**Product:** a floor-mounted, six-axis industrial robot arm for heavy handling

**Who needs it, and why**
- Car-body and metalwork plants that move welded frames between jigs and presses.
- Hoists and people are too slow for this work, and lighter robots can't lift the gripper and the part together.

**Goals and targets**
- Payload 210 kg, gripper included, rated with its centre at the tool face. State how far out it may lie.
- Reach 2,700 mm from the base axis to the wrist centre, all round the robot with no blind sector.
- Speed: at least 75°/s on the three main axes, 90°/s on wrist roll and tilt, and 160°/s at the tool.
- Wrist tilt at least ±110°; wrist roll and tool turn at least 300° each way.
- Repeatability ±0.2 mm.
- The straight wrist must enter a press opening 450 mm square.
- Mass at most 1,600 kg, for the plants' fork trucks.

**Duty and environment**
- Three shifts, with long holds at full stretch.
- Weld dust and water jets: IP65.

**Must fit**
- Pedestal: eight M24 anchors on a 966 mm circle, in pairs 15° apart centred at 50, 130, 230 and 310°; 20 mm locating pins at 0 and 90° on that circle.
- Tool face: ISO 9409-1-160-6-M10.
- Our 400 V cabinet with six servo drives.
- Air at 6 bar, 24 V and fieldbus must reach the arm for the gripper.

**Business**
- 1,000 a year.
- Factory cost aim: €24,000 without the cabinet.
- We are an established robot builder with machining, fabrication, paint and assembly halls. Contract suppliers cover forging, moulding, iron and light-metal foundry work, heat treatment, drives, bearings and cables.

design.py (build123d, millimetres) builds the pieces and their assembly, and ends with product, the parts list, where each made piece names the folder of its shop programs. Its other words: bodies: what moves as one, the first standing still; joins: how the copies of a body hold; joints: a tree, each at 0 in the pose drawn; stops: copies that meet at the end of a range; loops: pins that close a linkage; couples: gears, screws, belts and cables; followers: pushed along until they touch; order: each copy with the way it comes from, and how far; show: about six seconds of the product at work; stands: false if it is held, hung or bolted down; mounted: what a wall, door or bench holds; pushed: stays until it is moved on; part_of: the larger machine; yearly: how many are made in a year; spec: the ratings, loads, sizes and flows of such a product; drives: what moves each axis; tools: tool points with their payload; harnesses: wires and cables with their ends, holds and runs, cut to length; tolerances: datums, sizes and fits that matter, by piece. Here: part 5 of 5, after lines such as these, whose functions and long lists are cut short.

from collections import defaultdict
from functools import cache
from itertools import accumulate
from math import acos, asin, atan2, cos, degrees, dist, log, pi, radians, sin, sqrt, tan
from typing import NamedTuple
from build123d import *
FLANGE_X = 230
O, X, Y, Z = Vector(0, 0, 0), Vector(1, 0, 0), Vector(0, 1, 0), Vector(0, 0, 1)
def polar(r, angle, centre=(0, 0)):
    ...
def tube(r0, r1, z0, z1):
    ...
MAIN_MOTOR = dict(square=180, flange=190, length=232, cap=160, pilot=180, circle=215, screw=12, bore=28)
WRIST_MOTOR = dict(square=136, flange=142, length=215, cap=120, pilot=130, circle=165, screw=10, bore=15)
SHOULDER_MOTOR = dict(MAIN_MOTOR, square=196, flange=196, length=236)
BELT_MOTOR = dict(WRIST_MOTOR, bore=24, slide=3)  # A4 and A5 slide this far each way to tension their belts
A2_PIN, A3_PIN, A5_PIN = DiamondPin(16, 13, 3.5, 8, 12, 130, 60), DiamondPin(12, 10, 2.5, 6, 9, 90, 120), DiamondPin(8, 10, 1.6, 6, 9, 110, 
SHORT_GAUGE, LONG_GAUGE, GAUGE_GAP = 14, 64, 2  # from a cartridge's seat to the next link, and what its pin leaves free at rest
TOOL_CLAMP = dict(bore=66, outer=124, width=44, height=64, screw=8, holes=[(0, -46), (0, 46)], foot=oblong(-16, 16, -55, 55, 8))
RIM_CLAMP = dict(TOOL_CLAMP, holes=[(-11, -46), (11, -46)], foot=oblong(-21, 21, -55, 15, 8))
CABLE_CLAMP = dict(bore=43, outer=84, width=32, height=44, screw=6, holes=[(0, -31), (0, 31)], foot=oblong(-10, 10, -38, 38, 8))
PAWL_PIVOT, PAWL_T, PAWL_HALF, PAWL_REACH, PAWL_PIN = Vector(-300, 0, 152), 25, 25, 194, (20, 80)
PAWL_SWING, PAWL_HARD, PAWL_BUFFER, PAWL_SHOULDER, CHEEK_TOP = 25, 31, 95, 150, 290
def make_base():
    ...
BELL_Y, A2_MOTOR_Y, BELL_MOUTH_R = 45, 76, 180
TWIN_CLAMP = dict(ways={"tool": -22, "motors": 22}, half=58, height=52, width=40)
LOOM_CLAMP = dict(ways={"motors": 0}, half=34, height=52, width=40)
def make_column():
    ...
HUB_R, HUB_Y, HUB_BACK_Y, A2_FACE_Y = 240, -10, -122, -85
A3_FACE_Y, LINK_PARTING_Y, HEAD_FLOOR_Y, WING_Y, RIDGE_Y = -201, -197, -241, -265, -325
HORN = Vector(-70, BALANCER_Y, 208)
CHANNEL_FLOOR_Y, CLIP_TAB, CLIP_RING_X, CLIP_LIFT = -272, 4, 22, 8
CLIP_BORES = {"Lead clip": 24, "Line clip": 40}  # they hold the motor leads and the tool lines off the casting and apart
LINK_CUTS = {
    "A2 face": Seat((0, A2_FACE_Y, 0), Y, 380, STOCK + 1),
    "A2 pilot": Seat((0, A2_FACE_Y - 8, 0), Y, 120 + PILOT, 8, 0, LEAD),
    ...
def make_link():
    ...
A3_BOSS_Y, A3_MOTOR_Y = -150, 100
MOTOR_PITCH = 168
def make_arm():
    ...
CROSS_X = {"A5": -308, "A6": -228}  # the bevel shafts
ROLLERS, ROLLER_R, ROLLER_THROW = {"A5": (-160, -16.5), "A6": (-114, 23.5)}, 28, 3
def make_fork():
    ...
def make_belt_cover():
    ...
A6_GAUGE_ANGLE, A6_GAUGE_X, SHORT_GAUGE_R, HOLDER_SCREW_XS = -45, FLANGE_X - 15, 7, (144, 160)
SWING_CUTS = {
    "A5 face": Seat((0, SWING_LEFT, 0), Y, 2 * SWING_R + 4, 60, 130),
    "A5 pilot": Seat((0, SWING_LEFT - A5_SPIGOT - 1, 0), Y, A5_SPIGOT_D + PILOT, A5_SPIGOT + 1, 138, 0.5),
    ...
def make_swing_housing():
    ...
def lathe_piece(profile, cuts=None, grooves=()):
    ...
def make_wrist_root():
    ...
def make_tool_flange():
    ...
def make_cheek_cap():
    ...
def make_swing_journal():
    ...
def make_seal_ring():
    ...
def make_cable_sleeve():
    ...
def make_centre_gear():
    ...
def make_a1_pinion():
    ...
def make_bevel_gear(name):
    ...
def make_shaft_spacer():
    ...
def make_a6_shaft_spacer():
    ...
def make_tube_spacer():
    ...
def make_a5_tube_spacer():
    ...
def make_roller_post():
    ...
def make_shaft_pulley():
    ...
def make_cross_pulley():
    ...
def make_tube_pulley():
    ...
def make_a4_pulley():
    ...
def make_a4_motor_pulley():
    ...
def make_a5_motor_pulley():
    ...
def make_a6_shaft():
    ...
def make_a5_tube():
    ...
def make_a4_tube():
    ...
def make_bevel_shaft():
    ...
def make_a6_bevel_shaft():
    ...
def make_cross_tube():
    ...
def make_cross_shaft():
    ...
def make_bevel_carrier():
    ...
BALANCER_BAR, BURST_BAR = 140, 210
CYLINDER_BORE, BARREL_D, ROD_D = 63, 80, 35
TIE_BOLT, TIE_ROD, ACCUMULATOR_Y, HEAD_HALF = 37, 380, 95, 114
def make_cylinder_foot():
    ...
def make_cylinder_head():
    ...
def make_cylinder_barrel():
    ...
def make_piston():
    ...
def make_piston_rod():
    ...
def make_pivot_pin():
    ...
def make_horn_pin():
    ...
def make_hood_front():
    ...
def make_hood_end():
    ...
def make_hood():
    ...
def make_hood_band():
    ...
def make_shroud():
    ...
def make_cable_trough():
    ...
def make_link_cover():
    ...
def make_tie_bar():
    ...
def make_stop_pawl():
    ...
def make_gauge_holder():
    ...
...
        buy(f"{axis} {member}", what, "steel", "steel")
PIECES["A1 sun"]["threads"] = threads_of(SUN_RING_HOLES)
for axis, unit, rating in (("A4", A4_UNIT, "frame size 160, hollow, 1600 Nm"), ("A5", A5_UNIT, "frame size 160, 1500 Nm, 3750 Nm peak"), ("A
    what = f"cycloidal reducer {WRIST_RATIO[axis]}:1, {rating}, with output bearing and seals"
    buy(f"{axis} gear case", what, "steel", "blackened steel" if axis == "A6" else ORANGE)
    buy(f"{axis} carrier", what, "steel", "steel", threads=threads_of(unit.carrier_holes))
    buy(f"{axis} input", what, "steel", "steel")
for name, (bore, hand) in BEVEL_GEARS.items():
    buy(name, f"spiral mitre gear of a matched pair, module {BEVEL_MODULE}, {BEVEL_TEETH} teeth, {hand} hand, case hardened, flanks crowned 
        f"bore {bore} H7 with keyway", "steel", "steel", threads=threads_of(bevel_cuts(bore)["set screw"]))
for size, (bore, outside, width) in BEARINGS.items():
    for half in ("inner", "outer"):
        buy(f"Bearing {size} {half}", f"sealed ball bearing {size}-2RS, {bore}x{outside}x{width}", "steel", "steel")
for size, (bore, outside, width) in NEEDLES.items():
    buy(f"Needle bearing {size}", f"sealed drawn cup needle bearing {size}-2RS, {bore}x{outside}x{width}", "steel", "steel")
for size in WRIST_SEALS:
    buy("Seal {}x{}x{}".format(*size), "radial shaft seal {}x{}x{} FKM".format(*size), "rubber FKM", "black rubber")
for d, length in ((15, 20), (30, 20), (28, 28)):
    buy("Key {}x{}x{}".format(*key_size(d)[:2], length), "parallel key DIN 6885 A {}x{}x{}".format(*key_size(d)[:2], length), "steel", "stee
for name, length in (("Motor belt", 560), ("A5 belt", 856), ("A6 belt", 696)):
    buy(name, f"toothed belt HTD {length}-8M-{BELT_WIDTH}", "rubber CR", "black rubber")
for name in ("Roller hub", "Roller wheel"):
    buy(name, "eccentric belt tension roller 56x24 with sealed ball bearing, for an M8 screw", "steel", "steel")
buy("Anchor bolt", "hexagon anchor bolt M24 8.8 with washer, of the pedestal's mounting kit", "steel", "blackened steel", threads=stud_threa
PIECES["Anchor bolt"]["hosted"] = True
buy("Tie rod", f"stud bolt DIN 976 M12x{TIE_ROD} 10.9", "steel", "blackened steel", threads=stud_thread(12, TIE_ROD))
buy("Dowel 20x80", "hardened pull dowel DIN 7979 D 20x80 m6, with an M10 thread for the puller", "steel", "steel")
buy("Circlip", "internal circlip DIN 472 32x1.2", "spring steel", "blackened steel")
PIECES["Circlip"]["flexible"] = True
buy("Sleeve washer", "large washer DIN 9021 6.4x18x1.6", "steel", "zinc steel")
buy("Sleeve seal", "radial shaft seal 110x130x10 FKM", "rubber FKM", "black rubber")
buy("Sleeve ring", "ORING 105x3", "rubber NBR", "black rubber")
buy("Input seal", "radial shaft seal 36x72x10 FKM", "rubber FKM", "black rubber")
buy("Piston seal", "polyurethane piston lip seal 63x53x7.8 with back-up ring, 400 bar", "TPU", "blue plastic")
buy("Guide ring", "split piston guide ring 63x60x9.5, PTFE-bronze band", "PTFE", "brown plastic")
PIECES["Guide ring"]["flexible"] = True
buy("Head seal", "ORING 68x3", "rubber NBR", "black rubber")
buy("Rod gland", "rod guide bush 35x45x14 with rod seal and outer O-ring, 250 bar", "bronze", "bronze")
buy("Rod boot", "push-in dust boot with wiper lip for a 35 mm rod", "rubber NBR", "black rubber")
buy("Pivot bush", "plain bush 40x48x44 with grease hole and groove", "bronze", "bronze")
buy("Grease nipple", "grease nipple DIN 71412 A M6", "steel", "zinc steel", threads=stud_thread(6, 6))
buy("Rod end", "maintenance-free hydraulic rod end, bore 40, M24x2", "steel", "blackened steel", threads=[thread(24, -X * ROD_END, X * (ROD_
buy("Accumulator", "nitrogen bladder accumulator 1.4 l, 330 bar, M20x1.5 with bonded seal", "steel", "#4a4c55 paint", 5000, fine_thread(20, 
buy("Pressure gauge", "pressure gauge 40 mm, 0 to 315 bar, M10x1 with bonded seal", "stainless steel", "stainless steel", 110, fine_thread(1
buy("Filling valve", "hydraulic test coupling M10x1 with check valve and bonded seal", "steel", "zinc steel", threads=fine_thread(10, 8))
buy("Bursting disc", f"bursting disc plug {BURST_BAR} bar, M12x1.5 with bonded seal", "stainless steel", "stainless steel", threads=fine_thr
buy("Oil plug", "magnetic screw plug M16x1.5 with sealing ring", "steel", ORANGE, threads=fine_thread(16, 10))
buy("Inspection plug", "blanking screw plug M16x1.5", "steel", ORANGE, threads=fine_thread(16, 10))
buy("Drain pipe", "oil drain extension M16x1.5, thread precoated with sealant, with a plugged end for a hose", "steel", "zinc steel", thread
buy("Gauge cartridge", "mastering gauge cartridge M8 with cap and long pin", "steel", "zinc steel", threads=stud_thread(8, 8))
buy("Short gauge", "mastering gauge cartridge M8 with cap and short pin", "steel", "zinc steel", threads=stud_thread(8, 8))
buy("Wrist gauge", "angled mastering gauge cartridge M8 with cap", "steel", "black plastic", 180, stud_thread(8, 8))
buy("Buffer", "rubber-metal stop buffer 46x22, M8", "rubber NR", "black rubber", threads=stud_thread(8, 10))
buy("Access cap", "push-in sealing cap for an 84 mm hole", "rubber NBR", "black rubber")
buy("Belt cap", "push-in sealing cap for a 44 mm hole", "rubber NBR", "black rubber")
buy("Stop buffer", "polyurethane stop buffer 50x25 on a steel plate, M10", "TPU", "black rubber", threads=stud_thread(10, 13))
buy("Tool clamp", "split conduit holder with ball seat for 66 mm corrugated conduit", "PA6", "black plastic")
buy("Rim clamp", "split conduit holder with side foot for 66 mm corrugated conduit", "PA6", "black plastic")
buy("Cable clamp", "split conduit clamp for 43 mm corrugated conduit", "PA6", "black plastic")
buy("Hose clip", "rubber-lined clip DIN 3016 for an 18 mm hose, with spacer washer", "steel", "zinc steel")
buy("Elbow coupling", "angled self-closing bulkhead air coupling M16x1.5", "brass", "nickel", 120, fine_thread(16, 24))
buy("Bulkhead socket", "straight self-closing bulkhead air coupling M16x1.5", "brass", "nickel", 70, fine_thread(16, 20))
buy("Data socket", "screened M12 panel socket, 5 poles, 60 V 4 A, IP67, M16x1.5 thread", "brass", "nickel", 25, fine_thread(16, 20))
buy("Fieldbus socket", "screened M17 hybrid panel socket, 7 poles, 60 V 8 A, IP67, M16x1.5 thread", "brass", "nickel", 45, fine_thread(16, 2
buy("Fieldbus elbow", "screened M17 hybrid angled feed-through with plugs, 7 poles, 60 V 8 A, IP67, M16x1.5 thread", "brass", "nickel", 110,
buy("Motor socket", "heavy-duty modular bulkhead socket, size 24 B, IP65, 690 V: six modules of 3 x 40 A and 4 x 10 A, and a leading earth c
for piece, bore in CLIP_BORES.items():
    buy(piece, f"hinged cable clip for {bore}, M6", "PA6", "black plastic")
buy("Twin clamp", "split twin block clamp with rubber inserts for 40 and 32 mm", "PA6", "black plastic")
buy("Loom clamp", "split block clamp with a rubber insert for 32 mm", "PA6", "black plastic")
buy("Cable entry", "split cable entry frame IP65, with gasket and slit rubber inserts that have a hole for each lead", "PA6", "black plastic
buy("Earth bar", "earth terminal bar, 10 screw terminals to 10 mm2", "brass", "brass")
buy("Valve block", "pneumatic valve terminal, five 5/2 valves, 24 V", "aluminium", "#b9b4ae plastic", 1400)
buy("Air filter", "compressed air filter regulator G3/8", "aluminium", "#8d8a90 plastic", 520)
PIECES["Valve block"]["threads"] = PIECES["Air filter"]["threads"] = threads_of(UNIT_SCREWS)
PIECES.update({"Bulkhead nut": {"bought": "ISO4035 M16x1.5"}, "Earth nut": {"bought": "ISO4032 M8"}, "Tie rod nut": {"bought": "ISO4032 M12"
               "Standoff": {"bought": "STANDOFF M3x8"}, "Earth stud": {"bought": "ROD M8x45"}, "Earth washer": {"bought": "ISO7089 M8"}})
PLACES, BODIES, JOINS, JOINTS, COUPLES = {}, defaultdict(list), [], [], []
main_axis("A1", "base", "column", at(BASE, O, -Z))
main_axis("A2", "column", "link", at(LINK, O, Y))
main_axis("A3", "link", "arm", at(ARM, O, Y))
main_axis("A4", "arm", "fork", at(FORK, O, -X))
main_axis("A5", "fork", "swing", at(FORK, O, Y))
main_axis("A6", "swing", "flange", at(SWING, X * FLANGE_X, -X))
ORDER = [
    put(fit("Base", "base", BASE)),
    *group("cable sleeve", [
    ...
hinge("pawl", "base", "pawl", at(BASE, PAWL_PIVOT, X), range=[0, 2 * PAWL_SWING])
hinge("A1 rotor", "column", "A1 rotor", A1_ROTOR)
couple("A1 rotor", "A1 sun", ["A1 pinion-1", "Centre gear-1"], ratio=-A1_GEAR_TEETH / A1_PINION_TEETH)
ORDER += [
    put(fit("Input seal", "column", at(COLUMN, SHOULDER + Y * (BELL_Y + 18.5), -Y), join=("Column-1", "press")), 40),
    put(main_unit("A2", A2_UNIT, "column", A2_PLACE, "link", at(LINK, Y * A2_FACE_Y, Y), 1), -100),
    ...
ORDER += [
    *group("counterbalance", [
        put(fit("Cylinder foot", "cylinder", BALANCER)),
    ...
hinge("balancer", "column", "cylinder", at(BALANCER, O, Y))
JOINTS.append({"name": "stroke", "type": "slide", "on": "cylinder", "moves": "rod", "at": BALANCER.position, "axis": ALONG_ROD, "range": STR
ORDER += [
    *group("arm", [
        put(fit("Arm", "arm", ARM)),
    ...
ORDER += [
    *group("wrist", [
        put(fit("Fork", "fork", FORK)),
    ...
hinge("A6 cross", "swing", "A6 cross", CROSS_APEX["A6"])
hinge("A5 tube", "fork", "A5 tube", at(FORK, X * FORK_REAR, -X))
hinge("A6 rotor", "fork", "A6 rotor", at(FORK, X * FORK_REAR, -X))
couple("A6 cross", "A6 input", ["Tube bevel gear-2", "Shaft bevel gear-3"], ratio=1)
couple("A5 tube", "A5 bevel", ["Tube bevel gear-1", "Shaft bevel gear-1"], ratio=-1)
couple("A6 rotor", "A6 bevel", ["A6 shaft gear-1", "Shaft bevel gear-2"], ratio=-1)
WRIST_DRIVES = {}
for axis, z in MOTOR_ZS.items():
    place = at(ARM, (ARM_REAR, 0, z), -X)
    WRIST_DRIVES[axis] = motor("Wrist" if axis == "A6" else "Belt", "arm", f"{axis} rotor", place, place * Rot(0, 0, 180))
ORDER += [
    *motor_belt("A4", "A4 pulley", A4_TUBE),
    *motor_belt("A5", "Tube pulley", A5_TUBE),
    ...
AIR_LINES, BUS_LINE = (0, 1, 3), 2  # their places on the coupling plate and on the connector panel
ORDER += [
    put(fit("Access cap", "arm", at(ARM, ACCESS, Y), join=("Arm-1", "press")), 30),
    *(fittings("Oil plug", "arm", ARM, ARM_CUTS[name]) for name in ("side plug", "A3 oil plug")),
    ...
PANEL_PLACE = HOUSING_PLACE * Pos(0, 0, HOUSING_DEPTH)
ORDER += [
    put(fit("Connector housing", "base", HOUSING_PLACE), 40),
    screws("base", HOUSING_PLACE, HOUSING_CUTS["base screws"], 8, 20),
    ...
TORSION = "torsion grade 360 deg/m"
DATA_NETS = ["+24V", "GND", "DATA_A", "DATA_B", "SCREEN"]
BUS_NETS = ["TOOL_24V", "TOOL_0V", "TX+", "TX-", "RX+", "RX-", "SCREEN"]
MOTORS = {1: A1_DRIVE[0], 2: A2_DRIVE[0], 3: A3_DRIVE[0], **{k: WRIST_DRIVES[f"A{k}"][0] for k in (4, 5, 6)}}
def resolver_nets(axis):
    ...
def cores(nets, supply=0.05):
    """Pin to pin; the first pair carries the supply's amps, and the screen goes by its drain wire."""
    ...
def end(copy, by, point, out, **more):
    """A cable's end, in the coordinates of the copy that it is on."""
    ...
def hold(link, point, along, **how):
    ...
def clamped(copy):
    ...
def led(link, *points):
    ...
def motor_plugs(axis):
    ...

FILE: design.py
def motor_wires(axis):
    """The M23 power plug has 1 U, 2 V, the leading earth contact in place 3, the brake on 4 and 5, and 6 W."""
    size, amps = ("4 mm2", 16.5 if axis == 2 else 14) if axis <= 3 else ("1.5 mm2", 7)
    leads = [*((phase, pin, f"{size} flex 600 V black", amps) for phase, pin in zip("UVW", (1, 2, 6))),
             ("BRAKE+", 4, "0.5 mm2 flex 600 V red", 1), ("BRAKE-", 5, "0.5 mm2 flex 600 V blue", 1)]
    return [*([f"A{axis}_{net}", f"socket.{7 * (axis - 1) + k}", f"m{axis}.{pin}", *wire] for k, (net, pin, *wire) in enumerate(leads, 1)),
            ["PE", f"earth.{axis}", f"m{axis}.3", f"{size} flex 600 V green-yellow"]]


def earth_lead(name, terminal, length, far):
    return {"name": name, "after": "Cable entry-1", "ends": {"bar": end("Earth bar-1", "ferrule", bar_terminal(terminal), -Y), "far": far},
            "runs": [["bar", length, "far"]], "wires": [["PE", "bar.1", "far.1", "6 mm2 flex 600 V green-yellow"]]}


def line(name, kind, d, start, finish, length, *points):
    """A hose or cable of its own between two fittings on the arm."""
    return {"name": name, "ends": {"a": start, "b": finish}, "runs": [["a", length, *led(ARM, *points), "b"]], "cables": [{"kind": kind, "d": d, "from": "a", "to": "b"}]}


def covered(cover, *runs):
    return [{"via": run, "cover": cover} for run in runs]


def gripped(copy, clamp, bundle):
    return hold(PLACES[copy], (clamp["ways"][bundle], 0, clamp["height"] / 2), Y, by=copy)


def clipped(piece, k):
    return hold(PLACES[f"{piece}-{k}"], (CLIP_RING_X, 0, CLIP_LIFT + CLIP_BORES[piece] / 2), X, by=f"{piece}-{k}")


def let_in(bundle):
    return hold(HOUSING_PLACE, (*ENTRY_WAYS[bundle][:2], HOUSING_FLOOR + ENTRY_T / 2), -Z, by="Cable entry-1")


WRIST_LEADS = {4: (180, 180), 6: (270, 235), 5: (425, 385)}  # power, resolver
CABLE_SET = {
    "name": "Cable set", "after": "Cable entry-1",
    "ends": {"socket": end("Motor socket-1", "heavy-duty 42", -Z * 12, -Z, on="Connector panel-1", drawn="Motor socket-1", amps=40, mm2=6),
             "earth": end("Earth bar-1", "ferrule", bar_terminal(7), -Y, row=way(HOUSING_PLACE, X), pitch=BAR_PITCH),
             "link": end("Earth screw M6x12-1", "ring M6", -Z * LUG_T, X, row=way(LINK, -Y)),
             **{f"j{axis}": {"board": "Resolver board-1", "ref": f"J{axis}", "keyed": "by its label"} for axis in MOTORS},
             **{name: plug for axis in MOTORS for name, plug in motor_plugs(axis).items()}},
    "holds": {"box": hold(HOUSING_PLACE, (75, 100, 80), -X), "entry": let_in("motors"), "bar": gripped("Twin clamp-1", TWIN_CLAMP, "motors"),
              "post": gripped("Loom clamp-1", LOOM_CLAMP, "motors"), "rear": hold(ARM, (-195, 132, 112.5), (-1, 0, -0.5)),
              # The conduits end under the link's cover, and a sleeve goes on between them
              "ramp": hold(LINK, (190, -243, -22), (1, -0.4, 0)), "neck": hold(LINK, (945, -291, -6), (1, 0, -0.35)),
              **{f"s{k}": clipped("Lead clip", k) for k in (1, 2, 3)},
              **{f"c{k}": clamped(f"Cable clamp-{k}") for k in range(1, 6)}},
    "runs": [["c3", 165, "link"], *([f"j{axis}", 88 if axis % 3 == 2 else 94, "box"] for axis in MOTORS),
             *covered("ties", ["socket", 195, "entry"], ["box", 105, "entry"], ["earth", 245, *led(HOUSING_PLACE, (25, 150, 35), (28, 85, 75)), "entry"]),
             *covered("sleeve", ["entry", 1245, *led(BASE, (-366, -26, 30), (-170, -24, 30), (-30, -22, 105)), *led(COLUMN, (23, 3, 400)), "bar"],
                      ["bar", 305, *led(COLUMN, (37, 90, 865)), "post"],
                      ["post", 570, *led(COLUMN, (100, 240, 615), (30, 272, 505), (-135, 274, 530)), "m1"],
                      ["post", 420, *led(COLUMN, (100, 190, 660), (150, 215, 730), (195, 230, 850)), "m2"],
                      ["post", 355, *led(COLUMN, (100, 185, 645), (165, 235, 610)), "r1"], ["post", 295, *led(COLUMN, (130, 225, 635)), "r2"],
                      ["post", 595, *led(COLUMN, (130, 205, 600), (220, 215, 490), (300, 120, 448)), "c1"],
                      ["ramp", 275, *led(LINK, (300, -274, -27)), "s1", 170, "s2", 170, "s3", 150, "neck"], ["c5", 50, "rear"],
                      ["rear", 285, *led(ARM, (-245, 190, 100), (-170, 265, 114)), "m3"], *(["rear", lead, f"m{axis}"] for axis, (lead, _) in WRIST_LEADS.items())),
             *covered("conduit 32", ["c1", 660, *led(COLUMN, (285, -160, 440), (190, -235, 495), (205, -235, 635)), "c2"],
                      ["c2", 200, *led(LINK, (110, -208, -18)), "ramp"], ["neck", 139, "c3"],
                      ["c3", 670, *led(ARM, (50, -335, -70), (165, -380, 25), (235, -300, 100)), "c4"],
                      ["c4", 650, *led(ARM, (250, -50, 135), (240, 55, 135), (165, 125, 122), (0, 130, 145)), "c5"]),
             ["rear", 380, *led(ARM, (-240, 190, 30), (-170, 265, -105)), "r3"], *(["rear", lead, f"r{axis}"] for axis, (_, lead) in WRIST_LEADS.items())],
    "wires": [*(wire for axis in MOTORS for wire in motor_wires(axis)),
              ["PE", "earth.7", "link.1", "4 mm2 flex 600 V green-yellow"]],
    "cables": [{"kind": f"4x2x0.14 screened robot cable, {TORSION}", "from": f"j{axis}", "to": f"r{axis}", "cores": cores(resolver_nets(axis))} for axis in MOTORS],
}
EARTH_LEADS = [earth_lead("Base earth", 1, 140, end("Screw M8x20-4", "ring M8", O, Y, row=way(HOUSING_PLACE, Z))),
               earth_lead("Stud earth", 2, 180, end("Earth nut-1", "ring M8", Z * NUT_T, Y, row=way(PANEL_PLACE, -Z))),
               earth_lead("Socket earth", 3, 205, end("Motor socket-1", "ferrule", (48, 10, -12), -Z))]
DATA_CABLE = {
    "name": "Data cable", "after": "Connector housing-1",
    "ends": {"j7": {"board": "Resolver board-1", "ref": "J7"}, "socket": end("Data socket-1", "M12 5", -Z * 20, -Z, on="Connector panel-1", drawn="Data socket-1")},
    "runs": [["j7", 200, *led(HOUSING_PLACE, (65, 158, 80)), "socket"]],
    "cables": [{"kind": "2x2x0.25 screened cable", "from": "j7", "to": "socket", "cores": cores(DATA_NETS, 0.75)}],
}
AIR_HOSES = [(f"{colour} PU robot air hose, {TORSION}", d) for colour, d in (("blue", 16), ("black", 18), ("red", 18))]
TOOL_SET = {
    "name": "Tool supply", "after": "Cable entry-1",
    "ends": {**{f"in{k + 1}": end(f"Bulkhead socket-{n}", "fitting", -Z * 20, -Z) for n, k in enumerate(AIR_LINES, 1)},
             **{f"out{k + 1}": end(f"Elbow coupling-{n}", "fitting", (26, 0, 32), X) for n, k in enumerate(AIR_LINES, 1)},
             "in3": end("Fieldbus socket-1", "M17 7", -Z * 20, -Z, on="Connector panel-1", drawn="Fieldbus socket-1", amps=8),
             "out3": end("Fieldbus elbow-1", "M17 7", (26, 0, 32), X, on="Coupling plate-1", drawn="Fieldbus elbow-1", amps=8)},
    "holds": {"entry": let_in("tool"), "bar": gripped("Twin clamp-1", TWIN_CLAMP, "tool"),
              "arch": hold(COLUMN, (-335, 190, 430), (-0.15, 1, -0.15)), "fan": hold(ARM, (345, 40, 134), (0, 1, -0.1)),
              **{f"s{k}": clipped("Line clip", k) for k in (1, 2, 3)},
              **{f"t{k}": clamped(f"Rim clamp-{k}" if k <= 3 else f"Tool clamp-{k - 3}") for k in range(1, 8)}},
    "runs": [*([f"in{k}", length, "entry"] for k, length in enumerate((262, 258, 230, 226), 1)),
             *covered("sleeve", ["entry", 1210, *led(BASE, (-366, 26, 34), (-170, 26, 32), (-25, 20, 105)), *led(COLUMN, (-20, 0, 400)), "bar"],
                      ["bar", 730, *led(COLUMN, (-90, 25, 868), (-175, 58, 780), (-232, 76, 620), (-282, 98, 495)), "arch"]),
             *covered("conduit 50", ["arch", 232, "t1"], ["t1", 173, "t2"],
                      ["t2", 880, *led(COLUMN, *((*polar(r, a), z) for r, a, z in ((455, 75, 392), (465, 48, 385), (460, 20, 398)))), "t3"],
                      ["t3", 750, *led(COLUMN, (418, -278, 392), (412, -420, 516), (432, -392, 680)), "t4"],
                      ["t5", 850, *led(ARM, (30, -415, -30), (250, -435, 75)), "t7"], ["t7", 91, "t6"]),
             *covered("ties", ["t4", 391, "s1", 170, "s2", 170, "s3", 188, "t5"]), ["t6", 131, "fan"],
             *(["fan", 300 + 28 * k, *led(ARM, (340 + 8 * k, 225 - 14 * k, 85 - 14 * k)), f"out{k}"] for k in range(1, 5))],
    "cables": [*({"kind": kind, "d": d, "from": f"in{k + 1}", "to": f"out{k + 1}"} for k, (kind, d) in zip(AIR_LINES, AIR_HOSES)),
               {"kind": f"green 3x2x0.75 screened fieldbus and 24 V robot cable, {TORSION}", "d": 14, "from": "in3", "to": "out3", "cores": cores(BUS_NETS, 4)}],
}
HARNESSES = [
    CABLE_SET, *EARTH_LEADS, DATA_CABLE, TOOL_SET,
    line("Filter hose", "blue PU hose 10x8", 10, end("Elbow coupling-1", "fitting", -Z * 24, -Z), end("Air filter-1", "fitting", (28, 0, 36), X),
         260, (200, 285, -105), (225, 280, -150)),
    line("Valve hose", "blue PU hose 10x8", 10, end("Air filter-1", "fitting", (0, 0, 62), Z), end("Valve block-1", "fitting", (0, 62, 17), Y),
         290, (165, 200, -125), (250, 225, -70)),
    line("Valve cable", "grey fieldbus and 24 V cable", 7, end("Fieldbus elbow-1", "mould", -Z * 24, -Z), end("Valve block-1", "mould", (42, 30, 17), X),
         375, (200, 290, -150), (250, 340, -30)),
    # It goes on through the fork's clip to the gripper, which is the cell's; it is drawn as far as the wrist
    line("Gripper hose", "black PU air hose", 18, end("Valve block-1", "fitting", (-42, -42, 17), -X),
         {"by": "open", "body": "arm", "at": spot(ARM, 660, -150, -85), "out": way(ARM, -X)}, 670, (330, 70, 112), (420, -30, 92), (450, -140, 0), (550, -150, -88)),
]


# ---------------------------------------------------------------- assembly
def placed(piece, shape):
    return [place * shape for name, place in PLACES.items() if name.rpartition("-")[0] == piece]


if __name__ == "__main__":
    assembly = Compound(children=[
        *placed("Base", make_base()),  # Base
        *placed("Column", make_column()),  # Column
        *placed("Link", make_link()),  # Link
        *placed("Arm", make_arm()),  # Arm
        *placed("Wrist root", make_wrist_root()),  # Wrist root
        *placed("Fork", make_fork()),  # Fork
        *placed("Belt cover", make_belt_cover()),  # Belt cover
        *placed("Swing housing", make_swing_housing()),  # Swing housing
        *placed("Cheek cap", make_cheek_cap()),  # Cheek cap
        *placed("Swing journal", make_swing_journal()),  # Swing journal
        *placed("Tool flange", make_tool_flange()),  # Tool flange
        *placed("Shroud", make_shroud()),  # Shroud
        *placed("Cable sleeve", make_cable_sleeve()),  # Cable sleeve
        *placed("Tie bar", make_tie_bar()),  # Tie bar
        *placed("Cable trough", make_cable_trough()),  # Cable trough
        *placed("Centre gear", make_centre_gear()),  # Centre gear
        *placed("A1 pinion", make_a1_pinion()),  # A1 pinion
        *placed("Shaft pulley", make_shaft_pulley()),  # Shaft pulley
        *placed("Cross pulley", make_cross_pulley()),  # Cross pulley
        *placed("Tube pulley", make_tube_pulley()),  # Tube pulley
        *placed("A4 pulley", make_a4_pulley()),  # A4 pulley
        *placed("A4 motor pulley", make_a4_motor_pulley()),  # A4 motor pulley
        *placed("A5 motor pulley", make_a5_motor_pulley()),  # A5 motor pulley
        *placed("A4 tube", make_a4_tube()),  # A4 tube
        *placed("A5 tube", make_a5_tube()),  # A5 tube
        *placed("A6 shaft", make_a6_shaft()),  # A6 shaft
        *placed("Bevel shaft", make_bevel_shaft()),  # Bevel shaft
        *placed("A6 bevel shaft", make_a6_bevel_shaft()),  # A6 bevel shaft
        *placed("Cross tube", make_cross_tube()),  # Cross tube
        *placed("Cross shaft", make_cross_shaft()),  # Cross shaft
        *placed("Bevel carrier", make_bevel_carrier()),  # Bevel carrier
        *placed("Seal ring", make_seal_ring()),  # Seal ring
        *placed("Stop pawl", make_stop_pawl()),  # Stop pawl
        *placed("Gauge holder", make_gauge_holder()),  # Gauge holder
        *placed("Cylinder foot", make_cylinder_foot()),  # Cylinder foot
        *placed("Cylinder barrel", make_cylinder_barrel()),  # Cylinder barrel
        *placed("Cylinder head", make_cylinder_head()),  # Cylinder head
        *placed("Piston", make_piston()),  # Piston
        *placed("Piston rod", make_piston_rod()),  # Piston rod
        *placed("Pivot pin", make_pivot_pin()),  # Pivot pin
        *placed("Horn pin", make_horn_pin()),  # Horn pin
        *placed("Hood", make_hood()),  # Hood
        *placed("Hood end", make_hood_end()),  # Hood end
        *placed("Hood band", make_hood_band()),  # Hood band
        *placed("Hood front", make_hood_front()),  # Hood front
        *placed("Guard strip", make_guard_strip()),  # Guard strip
        *placed("Link cover", make_link_cover()),  # Link cover
        *placed("Clamp shelf", make_clamp_shelf()),  # Clamp shelf
        *placed("Coupling plate", make_coupling_plate()),  # Coupling plate
        *placed("Connector housing", make_connector_housing()),  # Connector housing
        *placed("Connector panel", make_connector_panel()),  # Connector panel
        *placed("Resolver box", make_resolver_box()),  # Resolver box
        *placed("Resolver lid", make_resolver_lid()),  # Resolver lid
        *placed("Resolver board", make_resolver_board()),  # Resolver board
        *placed("Shaft spacer", make_shaft_spacer()),  # Shaft spacer
        *placed("A6 shaft spacer", make_a6_shaft_spacer()),  # A6 shaft spacer
        *placed("Tube spacer", make_tube_spacer()),  # Tube spacer
        *placed("A5 tube spacer", make_a5_tube_spacer()),  # A5 tube spacer
        *placed("Roller post", make_roller_post()),  # Roller post
        *placed("Main motor", make_motor(MAIN_MOTOR)),  # Main motor
        *placed("Main rotor", make_rotor(MAIN_MOTOR)),  # Main rotor
        *placed("Shoulder motor", make_motor(SHOULDER_MOTOR)),  # Shoulder motor
        *placed("Shoulder rotor", make_rotor(SHOULDER_MOTOR)),  # Shoulder rotor
        *placed("Wrist motor", make_motor(WRIST_MOTOR)),  # Wrist motor
        *placed("Wrist rotor", make_rotor(WRIST_MOTOR)),  # Wrist rotor
        *placed("Belt motor", make_motor(BELT_MOTOR)),  # Belt motor
        *placed("Belt rotor", make_rotor(BELT_MOTOR)),  # Belt rotor
        *placed("A1 pin ring", make_pin_ring(A1_UNIT)),  # A1 pin ring
        *placed("A1 carrier", make_carrier(A1_UNIT)),  # A1 carrier
        *placed("A1 crank", make_crank(A1_UNIT)),  # A1 crank
        *placed("A1 disc", make_disc(A1_UNIT)),  # A1 disc
        *placed("A1 sun", make_sun_ring()),  # A1 sun
        *placed("A2 pin ring", make_pin_ring(A2_UNIT)),  # A2 pin ring
        *placed("A2 carrier", make_carrier(A2_UNIT)),  # A2 carrier
        *placed("A2 crank", make_crank(A2_UNIT)),  # A2 crank
        *placed("A2 disc", make_disc(A2_UNIT)),  # A2 disc
        *placed("A2 sun", make_sun_shaft(A2_UNIT, A2_MOTOR_Y + 26 - A2_FACE_Y)),  # A2 sun
        *placed("A3 pin ring", make_pin_ring(A3_UNIT)),  # A3 pin ring
        *placed("A3 carrier", make_carrier(A3_UNIT)),  # A3 carrier
        *placed("A3 crank", make_crank(A3_UNIT)),  # A3 crank
        *placed("A3 disc", make_disc(A3_UNIT)),  # A3 disc
        *placed("A3 sun", make_sun_shaft(A3_UNIT, A3_MOTOR_Y + 26 - A3_FACE_Y)),  # A3 sun
        *placed("A4 gear case", lathe_piece(A4_UNIT.case, {"screws": A4_UNIT.case_holes})),  # A4 gear case
        *placed("A4 carrier", lathe_piece(A4_UNIT.carrier, {"screws": A4_UNIT.carrier_holes})),  # A4 carrier
        *placed("A4 input", make_wrist_input(A4_UNIT)),  # A4 input
        *placed("A5 gear case", lathe_piece(A5_UNIT.case, {"screws": A5_UNIT.case_holes, "pin": A5_PIN.socket(Z * A5_SEAT_Z, Z, -Z)})),  # A5 gear case
        *placed("A5 carrier", lathe_piece(A5_UNIT.carrier, {"screws": A5_UNIT.carrier_holes})),  # A5 carrier
        *placed("A5 input", make_wrist_input(A5_UNIT)),  # A5 input
        *placed("A6 gear case", lathe_piece(A6_UNIT.case, {"screws": A6_UNIT.case_holes})),  # A6 gear case
        *placed("A6 carrier", lathe_piece(A6_UNIT.carrier, {"screws": A6_UNIT.carrier_holes})),  # A6 carrier
        *placed("A6 input", make_wrist_input(A6_UNIT)),  # A6 input
        *placed("Shaft bevel gear", make_bevel_gear("Shaft bevel gear")),  # Shaft bevel gear
        *placed("Tube bevel gear", make_bevel_gear("Tube bevel gear")),  # Tube bevel gear
        *placed("A6 shaft gear", make_bevel_gear("A6 shaft gear")),  # A6 shaft gear
        *placed("Bearing 6002 inner", make_bearing_ring("6002", outer=False)),  # Bearing 6002 inner
        *placed("Bearing 6002 outer", make_bearing_ring("6002", outer=True)),  # Bearing 6002 outer
        *placed("Circlip", make_circlip()),  # Circlip
        *placed("Bearing 6006 inner", make_bearing_ring("6006", outer=False)),  # Bearing 6006 inner
        *placed("Bearing 6006 outer", make_bearing_ring("6006", outer=True)),  # Bearing 6006 outer
        *placed("Bearing 6302 inner", make_bearing_ring("6302", outer=False)),  # Bearing 6302 inner
        *placed("Bearing 6302 outer", make_bearing_ring("6302", outer=True)),  # Bearing 6302 outer
        *placed("Bearing 6307 inner", make_bearing_ring("6307", outer=False)),  # Bearing 6307 inner
        *placed("Bearing 6307 outer", make_bearing_ring("6307", outer=True)),  # Bearing 6307 outer
        *placed("Bearing 6702 inner", make_bearing_ring("6702", outer=False)),  # Bearing 6702 inner
        *placed("Bearing 6702 outer", make_bearing_ring("6702", outer=True)),  # Bearing 6702 outer
        *placed("Bearing 6906 inner", make_bearing_ring("6906", outer=False)),  # Bearing 6906 inner
        *placed("Bearing 6906 outer", make_bearing_ring("6906", outer=True)),  # Bearing 6906 outer
        *placed("Bearing 6914 inner", make_bearing_ring("6914", outer=False)),  # Bearing 6914 inner
        *placed("Bearing 6914 outer", make_bearing_ring("6914", outer=True)),  # Bearing 6914 outer
        *placed("Needle bearing HK1516", make_needle_bearing("HK1516")),  # Needle bearing HK1516
        *placed("Needle bearing HK3016", make_needle_bearing("HK3016")),  # Needle bearing HK3016
        *placed("Needle bearing HK4520", make_needle_bearing("HK4520")),  # Needle bearing HK4520
        *placed("Seal 15x21x3", make_seal(15, 21, 3)),  # Seal 15x21x3
        *placed("Seal 15x35x7", make_seal(15, 35, 7)),  # Seal 15x35x7
        *placed("Seal 30x42x7", make_seal(30, 42, 7)),  # Seal 30x42x7
        *placed("Key 5x5x20", make_key(15, 20)),  # Key 5x5x20
        *placed("Key 6x4x20", make_key(30, 20)),  # Key 6x4x20
        *placed("Key 8x7x28", make_key(28, 28)),  # Key 8x7x28
        *placed("Motor belt", make_belt(MOTOR_PITCH)),  # Motor belt
        *placed("A5 belt", make_belt(-CROSS_X["A5"], ROLLERS["A5"])),  # A5 belt
        *placed("A6 belt", make_belt(-CROSS_X["A6"], ROLLERS["A6"])),  # A6 belt
        *placed("Roller hub", make_roller_hub()),  # Roller hub
        *placed("Roller wheel", make_roller_wheel()),  # Roller wheel
        *placed("Anchor bolt", make_anchor_bolt()),  # Anchor bolt
        *placed("Tie rod", lathe_piece([*stud(12, TIE_ROD), (0, 0)])),  # Tie rod
        *placed("Sleeve washer", lathe_piece(tube(3.2, 9, 0, WASHER_T))),  # Sleeve washer
        *placed("Sleeve seal", make_seal(110, 130, 10)),  # Sleeve seal
        *placed("Sleeve ring", Torus(54, 1.5)),  # Sleeve ring
        *placed("Input seal", make_seal(36, 72, 10)),  # Input seal
        *placed("Piston seal", lathe_piece(PISTON_SEAL)),  # Piston seal
        *placed("Guide ring", lathe_piece(tube(30, CYLINDER_BORE / 2 - 0.02, 0, 9.5))),  # Guide ring
        *placed("Head seal", Torus(35.5, 1.5)),  # Head seal
        *placed("Rod gland", lathe_piece(tube(ROD_D / 2 + 0.02, 22.51, 0, 14))),  # Rod gland
        *placed("Pivot bush", make_pivot_bush()),  # Pivot bush
        *placed("Grease nipple", lathe_piece(GREASE_NIPPLE)),  # Grease nipple
        *placed("Rod end", make_rod_end()),  # Rod end
        *placed("Rod boot", make_rod_boot()),  # Rod boot
        *placed("Accumulator", lathe_piece(ACCUMULATOR)),  # Accumulator
        *placed("Pressure gauge", lathe_piece(PRESSURE_GAUGE)),  # Pressure gauge
        *placed("Filling valve", lathe_piece(FILLING_VALVE)),  # Filling valve
        *placed("Bursting disc", make_bursting_disc()),  # Bursting disc
        *placed("Oil plug", make_oil_plug()),  # Oil plug
        *placed("Inspection plug", make_oil_plug()),  # Inspection plug
        *placed("Drain pipe", make_drain_pipe()),  # Drain pipe
        *placed("Gauge cartridge", make_gauge(LONG_GAUGE, 10)),  # Gauge cartridge
        *placed("Short gauge", make_gauge(SHORT_GAUGE, SHORT_GAUGE_R)),  # Short gauge
        *placed("Wrist gauge", make_wrist_gauge()),  # Wrist gauge
        *placed("Buffer", lathe_piece(BUFFER)),  # Buffer
        *placed("Access cap", lathe_piece(ACCESS_CAP)),  # Access cap
        *placed("Belt cap", lathe_piece(BELT_CAP)),  # Belt cap
        *placed("Stop buffer", lathe_piece(STOP_BUFFER)),  # Stop buffer
        *placed("Tool clamp", make_clamp(TOOL_CLAMP)),  # Tool clamp
        *placed("Rim clamp", make_clamp(RIM_CLAMP)),  # Rim clamp
        *placed("Cable clamp", make_clamp(CABLE_CLAMP)),  # Cable clamp
        *placed("Hose clip", make_hose_clip()),  # Hose clip
        *placed("Elbow coupling", make_elbow()),  # Elbow coupling
        *placed("Bulkhead socket", lathe_piece(BULKHEAD)),  # Bulkhead socket
        *placed("Data socket", lathe_piece(DATA_SOCKET_BODY)),  # Data socket
        *placed("Fieldbus socket", lathe_piece(FIELDBUS_SOCKET)),  # Fieldbus socket
        *placed("Fieldbus elbow", make_fieldbus_elbow()),  # Fieldbus elbow
        *placed("Motor socket", make_motor_socket()),  # Motor socket
        *placed("Lead clip", make_lead_clip()),  # Lead clip
        *placed("Line clip", make_line_clip()),  # Line clip
        *placed("Twin clamp", make_loom_clamp(TWIN_CLAMP)),  # Twin clamp
        *placed("Loom clamp", make_loom_clamp(LOOM_CLAMP)),  # Loom clamp
        *placed("Cable entry", make_cable_entry()),  # Cable entry
        *placed("Earth bar", make_earth_bar()),  # Earth bar
        *placed("Valve block", make_valve_block()),  # Valve block
        *placed("Air filter", make_air_filter()),  # Air filter
        *placed("Bulkhead nut", make_nut(16, 24, 8)),  # Bulkhead nut
        *placed("Earth nut", make_nut(8, 13, NUT_T)),  # Earth nut
        *placed("Tie rod nut", make_nut(12, 18, 10.8)),  # Tie rod nut
        *placed("Standoff", lathe_piece(tube(1.5, 2.1, 0, 8))),  # Standoff
        *placed("Earth stud", lathe_piece([*stud(8, 45), (0, 0)])),  # Earth stud
        *placed("Earth washer", make_washer(8)),  # Earth washer
        *placed("Screw M6x20", make_screw("ISO4762", 6, 20)),  # Screw M6x20
        *placed("Screw M8x16", make_screw("ISO4762", 8, 16)),  # Screw M8x16
        *placed("Dowel 20x80", make_pull_dowel(*PAWL_PIN)),  # Dowel 20x80
        *placed("Button screw M6x12", make_screw("ISO7380", 6, 12)),  # Button screw M6x12
        *placed("Screw M8x35", make_screw("ISO4762", 8, 35)),  # Screw M8x35
        *placed("Screw M16x55", make_screw("ISO4762", 16, 55)),  # Screw M16x55
        *placed("Screw M16x60", make_screw("ISO4762", 16, 60)),  # Screw M16x60

        *placed("Screw M8x110", make_screw("ISO4762", 8, 110)),  # Screw M8x110
        *placed("Screw M12x35", make_screw("ISO4762", 12, 35)),  # Screw M12x35
        *placed("Screw M6x60", make_screw("ISO4762", 6, 60)),  # Screw M6x60
        *placed("Screw M6x50", make_screw("ISO4762", 6, 50)),  # Screw M6x50
        *placed("Screw M8x80", make_screw("ISO4762", 8, 80)),  # Screw M8x80
        *placed("Painted screw M16x45", make_screw("ISO4762", 16, 45)),  # Painted screw M16x45
        *placed("Diamond pin 16", make_diamond_pin(A2_PIN)),  # Diamond pin 16
        *placed("Diamond pin 12", make_diamond_pin(A3_PIN)),  # Diamond pin 12
        *placed("Painted washer M16", make_washer(16)),  # Painted washer M16
        *placed("Painted screw M16x65", make_screw("ISO4762", 16, 65)),  # Painted screw M16x65
        *placed("Set screw M10x16", make_screw("ISO4026", 10, 16)),  # Set screw M10x16
        *placed("Button screw M5x12", make_screw("ISO7380", 5, 12)),  # Button screw M5x12
        *placed("Button screw M8x10", make_screw("ISO7380", 8, 10)),  # Button screw M8x10
        *placed("Painted screw M10x45", make_screw("ISO4762", 10, 45)),  # Painted screw M10x45
        *placed("Washer M12", make_washer(12)),  # Washer M12
        *placed("Screw M12x45", make_screw("ISO4762", 12, 45)),  # Screw M12x45
        *placed("Painted washer M12", make_washer(12)),  # Painted washer M12
        *placed("Painted screw M12x55", make_screw("ISO4762", 12, 55)),  # Painted screw M12x55
        *placed("Set screw M5x6", make_screw("ISO4026", 5, 6)),  # Set screw M5x6
        *placed("Screw M5x16", make_screw("ISO4762", 5, 16)),  # Screw M5x16
        *placed("Screw M10x110", make_screw("ISO4762", 10, 110)),  # Screw M10x110
        *placed("Painted washer M10", make_washer(10)),  # Painted washer M10
        *placed("Painted screw M10x40", make_screw("ISO4762", 10, 40)),  # Painted screw M10x40
        *placed("Diamond pin 8", make_diamond_pin(A5_PIN)),  # Diamond pin 8
        *placed("Painted screw M8x60", make_screw("ISO4762", 8, 60)),  # Painted screw M8x60
        *placed("Painted screw M6x25", make_screw("ISO4762", 6, 25)),  # Painted screw M6x25
        *placed("Screw M5x45", make_screw("ISO4762", 5, 45)),  # Screw M5x45
        *placed("Screw M8x30", make_screw("ISO4762", 8, 30)),  # Screw M8x30
        *placed("Screw M8x60", make_screw("ISO4762", 8, 60)),  # Screw M8x60
        *placed("Screw M8x25", make_screw("ISO4762", 8, 25)),  # Screw M8x25
        *placed("Painted screw M8x25", make_screw("ISO4762", 8, 25)),  # Painted screw M8x25
        *placed("Painted screw M8x10", make_screw("ISO4762", 8, 10)),  # Painted screw M8x10
        *placed("Washer M10", make_washer(10)),  # Washer M10
        *placed("Screw M10x35", make_screw("ISO4762", 10, 35)),  # Screw M10x35
        *placed("Screw M8x90", make_screw("ISO4762", 8, 90)),  # Screw M8x90
        *placed("Earth screw M6x12", make_screw("ISO4762", 6, 12)),  # Earth screw M6x12
        *placed("Screw M10x20", make_screw("ISO4762", 10, 20)),  # Screw M10x20
        *placed("Screw M8x20", make_screw("ISO4762", 8, 20)),  # Screw M8x20
        *placed("Screw M5x20", make_screw("ISO4762", 5, 20)),  # Screw M5x20
        *placed("Screw M5x25", make_screw("ISO4762", 5, 25)),  # Screw M5x25
        *placed("Screw M3x6", make_screw("ISO4762", 3, 6)),  # Screw M3x6
        *placed("Screw M5x75", make_screw("ISO4762", 5, 75)),  # Screw M5x75
        *placed("Screw M4x10", make_screw("ISO4762", 4, 10)),  # Screw M4x10
    ])


# ---------------------------------------------------------------- product
def drive(joint, by, rated, peak, speed, **more):
    return {"joint": joint, "by": by, "rated": rated, "peak": peak, "speed": speed, "brake": True, **more}


def clocked(cuts, position, *axes):
    """A casting's datums are the face and pilot of its first gear unit; the pilots and the diamond pins' seats are held to them."""
    pilots, pins = [cuts[f"{axis} pilot"] for axis in axes], [cuts[f"{axis} pin"] for axis in axes]
    bores = [Vector(pilot.at) + pilot.up * (pilot.depth / 2) for pilot in pilots]
    return {"datums": [pins[0].points[0] + X * 12, bores[0]],
            "features": [{"at": at, "position": 0.05} for at in bores] + [{"at": pin.points[0] - pin.up * 4, "size": "H7", "position": position} for pin in pins]}


product = {
    "name": "Six-axis industrial robot, 210 kg",
    "yearly": 1000,
    "pieces": PIECES,
    "bodies": dict(BODIES),
    "joins": JOINS,
    "joints": JOINTS,
    "couples": COUPLES,
    "loops": [{"between": ["rod", "link"], "at": spot(LINK, HORN), "axis": way(LINK, Y)}],
    "followers": [{"joint": "pawl", "between": ["Stop pawl-1", "Column-1"], "pushed": True}],
    "stops": [{"joint": "pawl", "at": angle, "between": ["Stop pawl-1", f"Stop buffer-{k}"]} for k, angle in ((1, 0), (2, 2 * PAWL_SWING))],
    # The A6 motor turns with A5 as well as with A4
    "drives": [drive("A1", A1_DRIVE, 4700, 12000, 86), drive("A2", A2_DRIVE, 6000, 14500, 84), drive("A3", A3_DRIVE, 4400, 11000, 84),
               drive("A4", WRIST_DRIVES["A4"], 1550, 3900, 100), drive("A5", WRIST_DRIVES["A5"], 1400, 3700, 110, **{"with": "A4"}),
               drive("A6", WRIST_DRIVES["A6"], 800, 2100, 184, **{"with": "A4"})],
    "tools": [{"on": "Tool flange-1", "at": spot(FLANGE, X * FLANGE_X), "payload_kg": 210}],
    "tolerances": {"Link": clocked(LINK_CUTS, 0.12, "A2", "A3"), "Swing housing": clocked(SWING_CUTS, 0.05, "A5")},
    "harnesses": HARNESSES,
    "order": ORDER,
    "show": [{"move": {"A2": -40, "A3": 20, "A5": 20}, "seconds": 1.2},
             {"move": {"A1": -120, "A2": -60, "A3": 25, "A4": 90, "A5": -70, "A6": 90}, "seconds": 1.8},
             {"move": {"A1": -190, "A2": -35, "A3": 25, "A4": 0, "A5": 10, "A6": 180}, "seconds": 1.4},
             {"move": {"A2": -8, "A3": 18, "A5": -10}, "seconds": 0.9},
             {"move": {"A1": 0, "A2": 0, "A3": 0, "A5": 0, "A6": 0}, "seconds": 2.6}],
    "stands": False,
    "mounted": ["Base-1"],
    "part_of": "robot cell with its pedestal",
    "spec": {"grams": 1267000, "volts": 400, "ip": 65, "mates": [["Tool flange-1", "PCD 160"]],
             "loads": [{"on": "Tool flange-1", "newtons": 2060, "way": -Z, "at": spot(FLANGE, X * FLANGE_X)}, {"in": "Cylinder barrel-1", "bar": BALANCER_BAR}]},
}
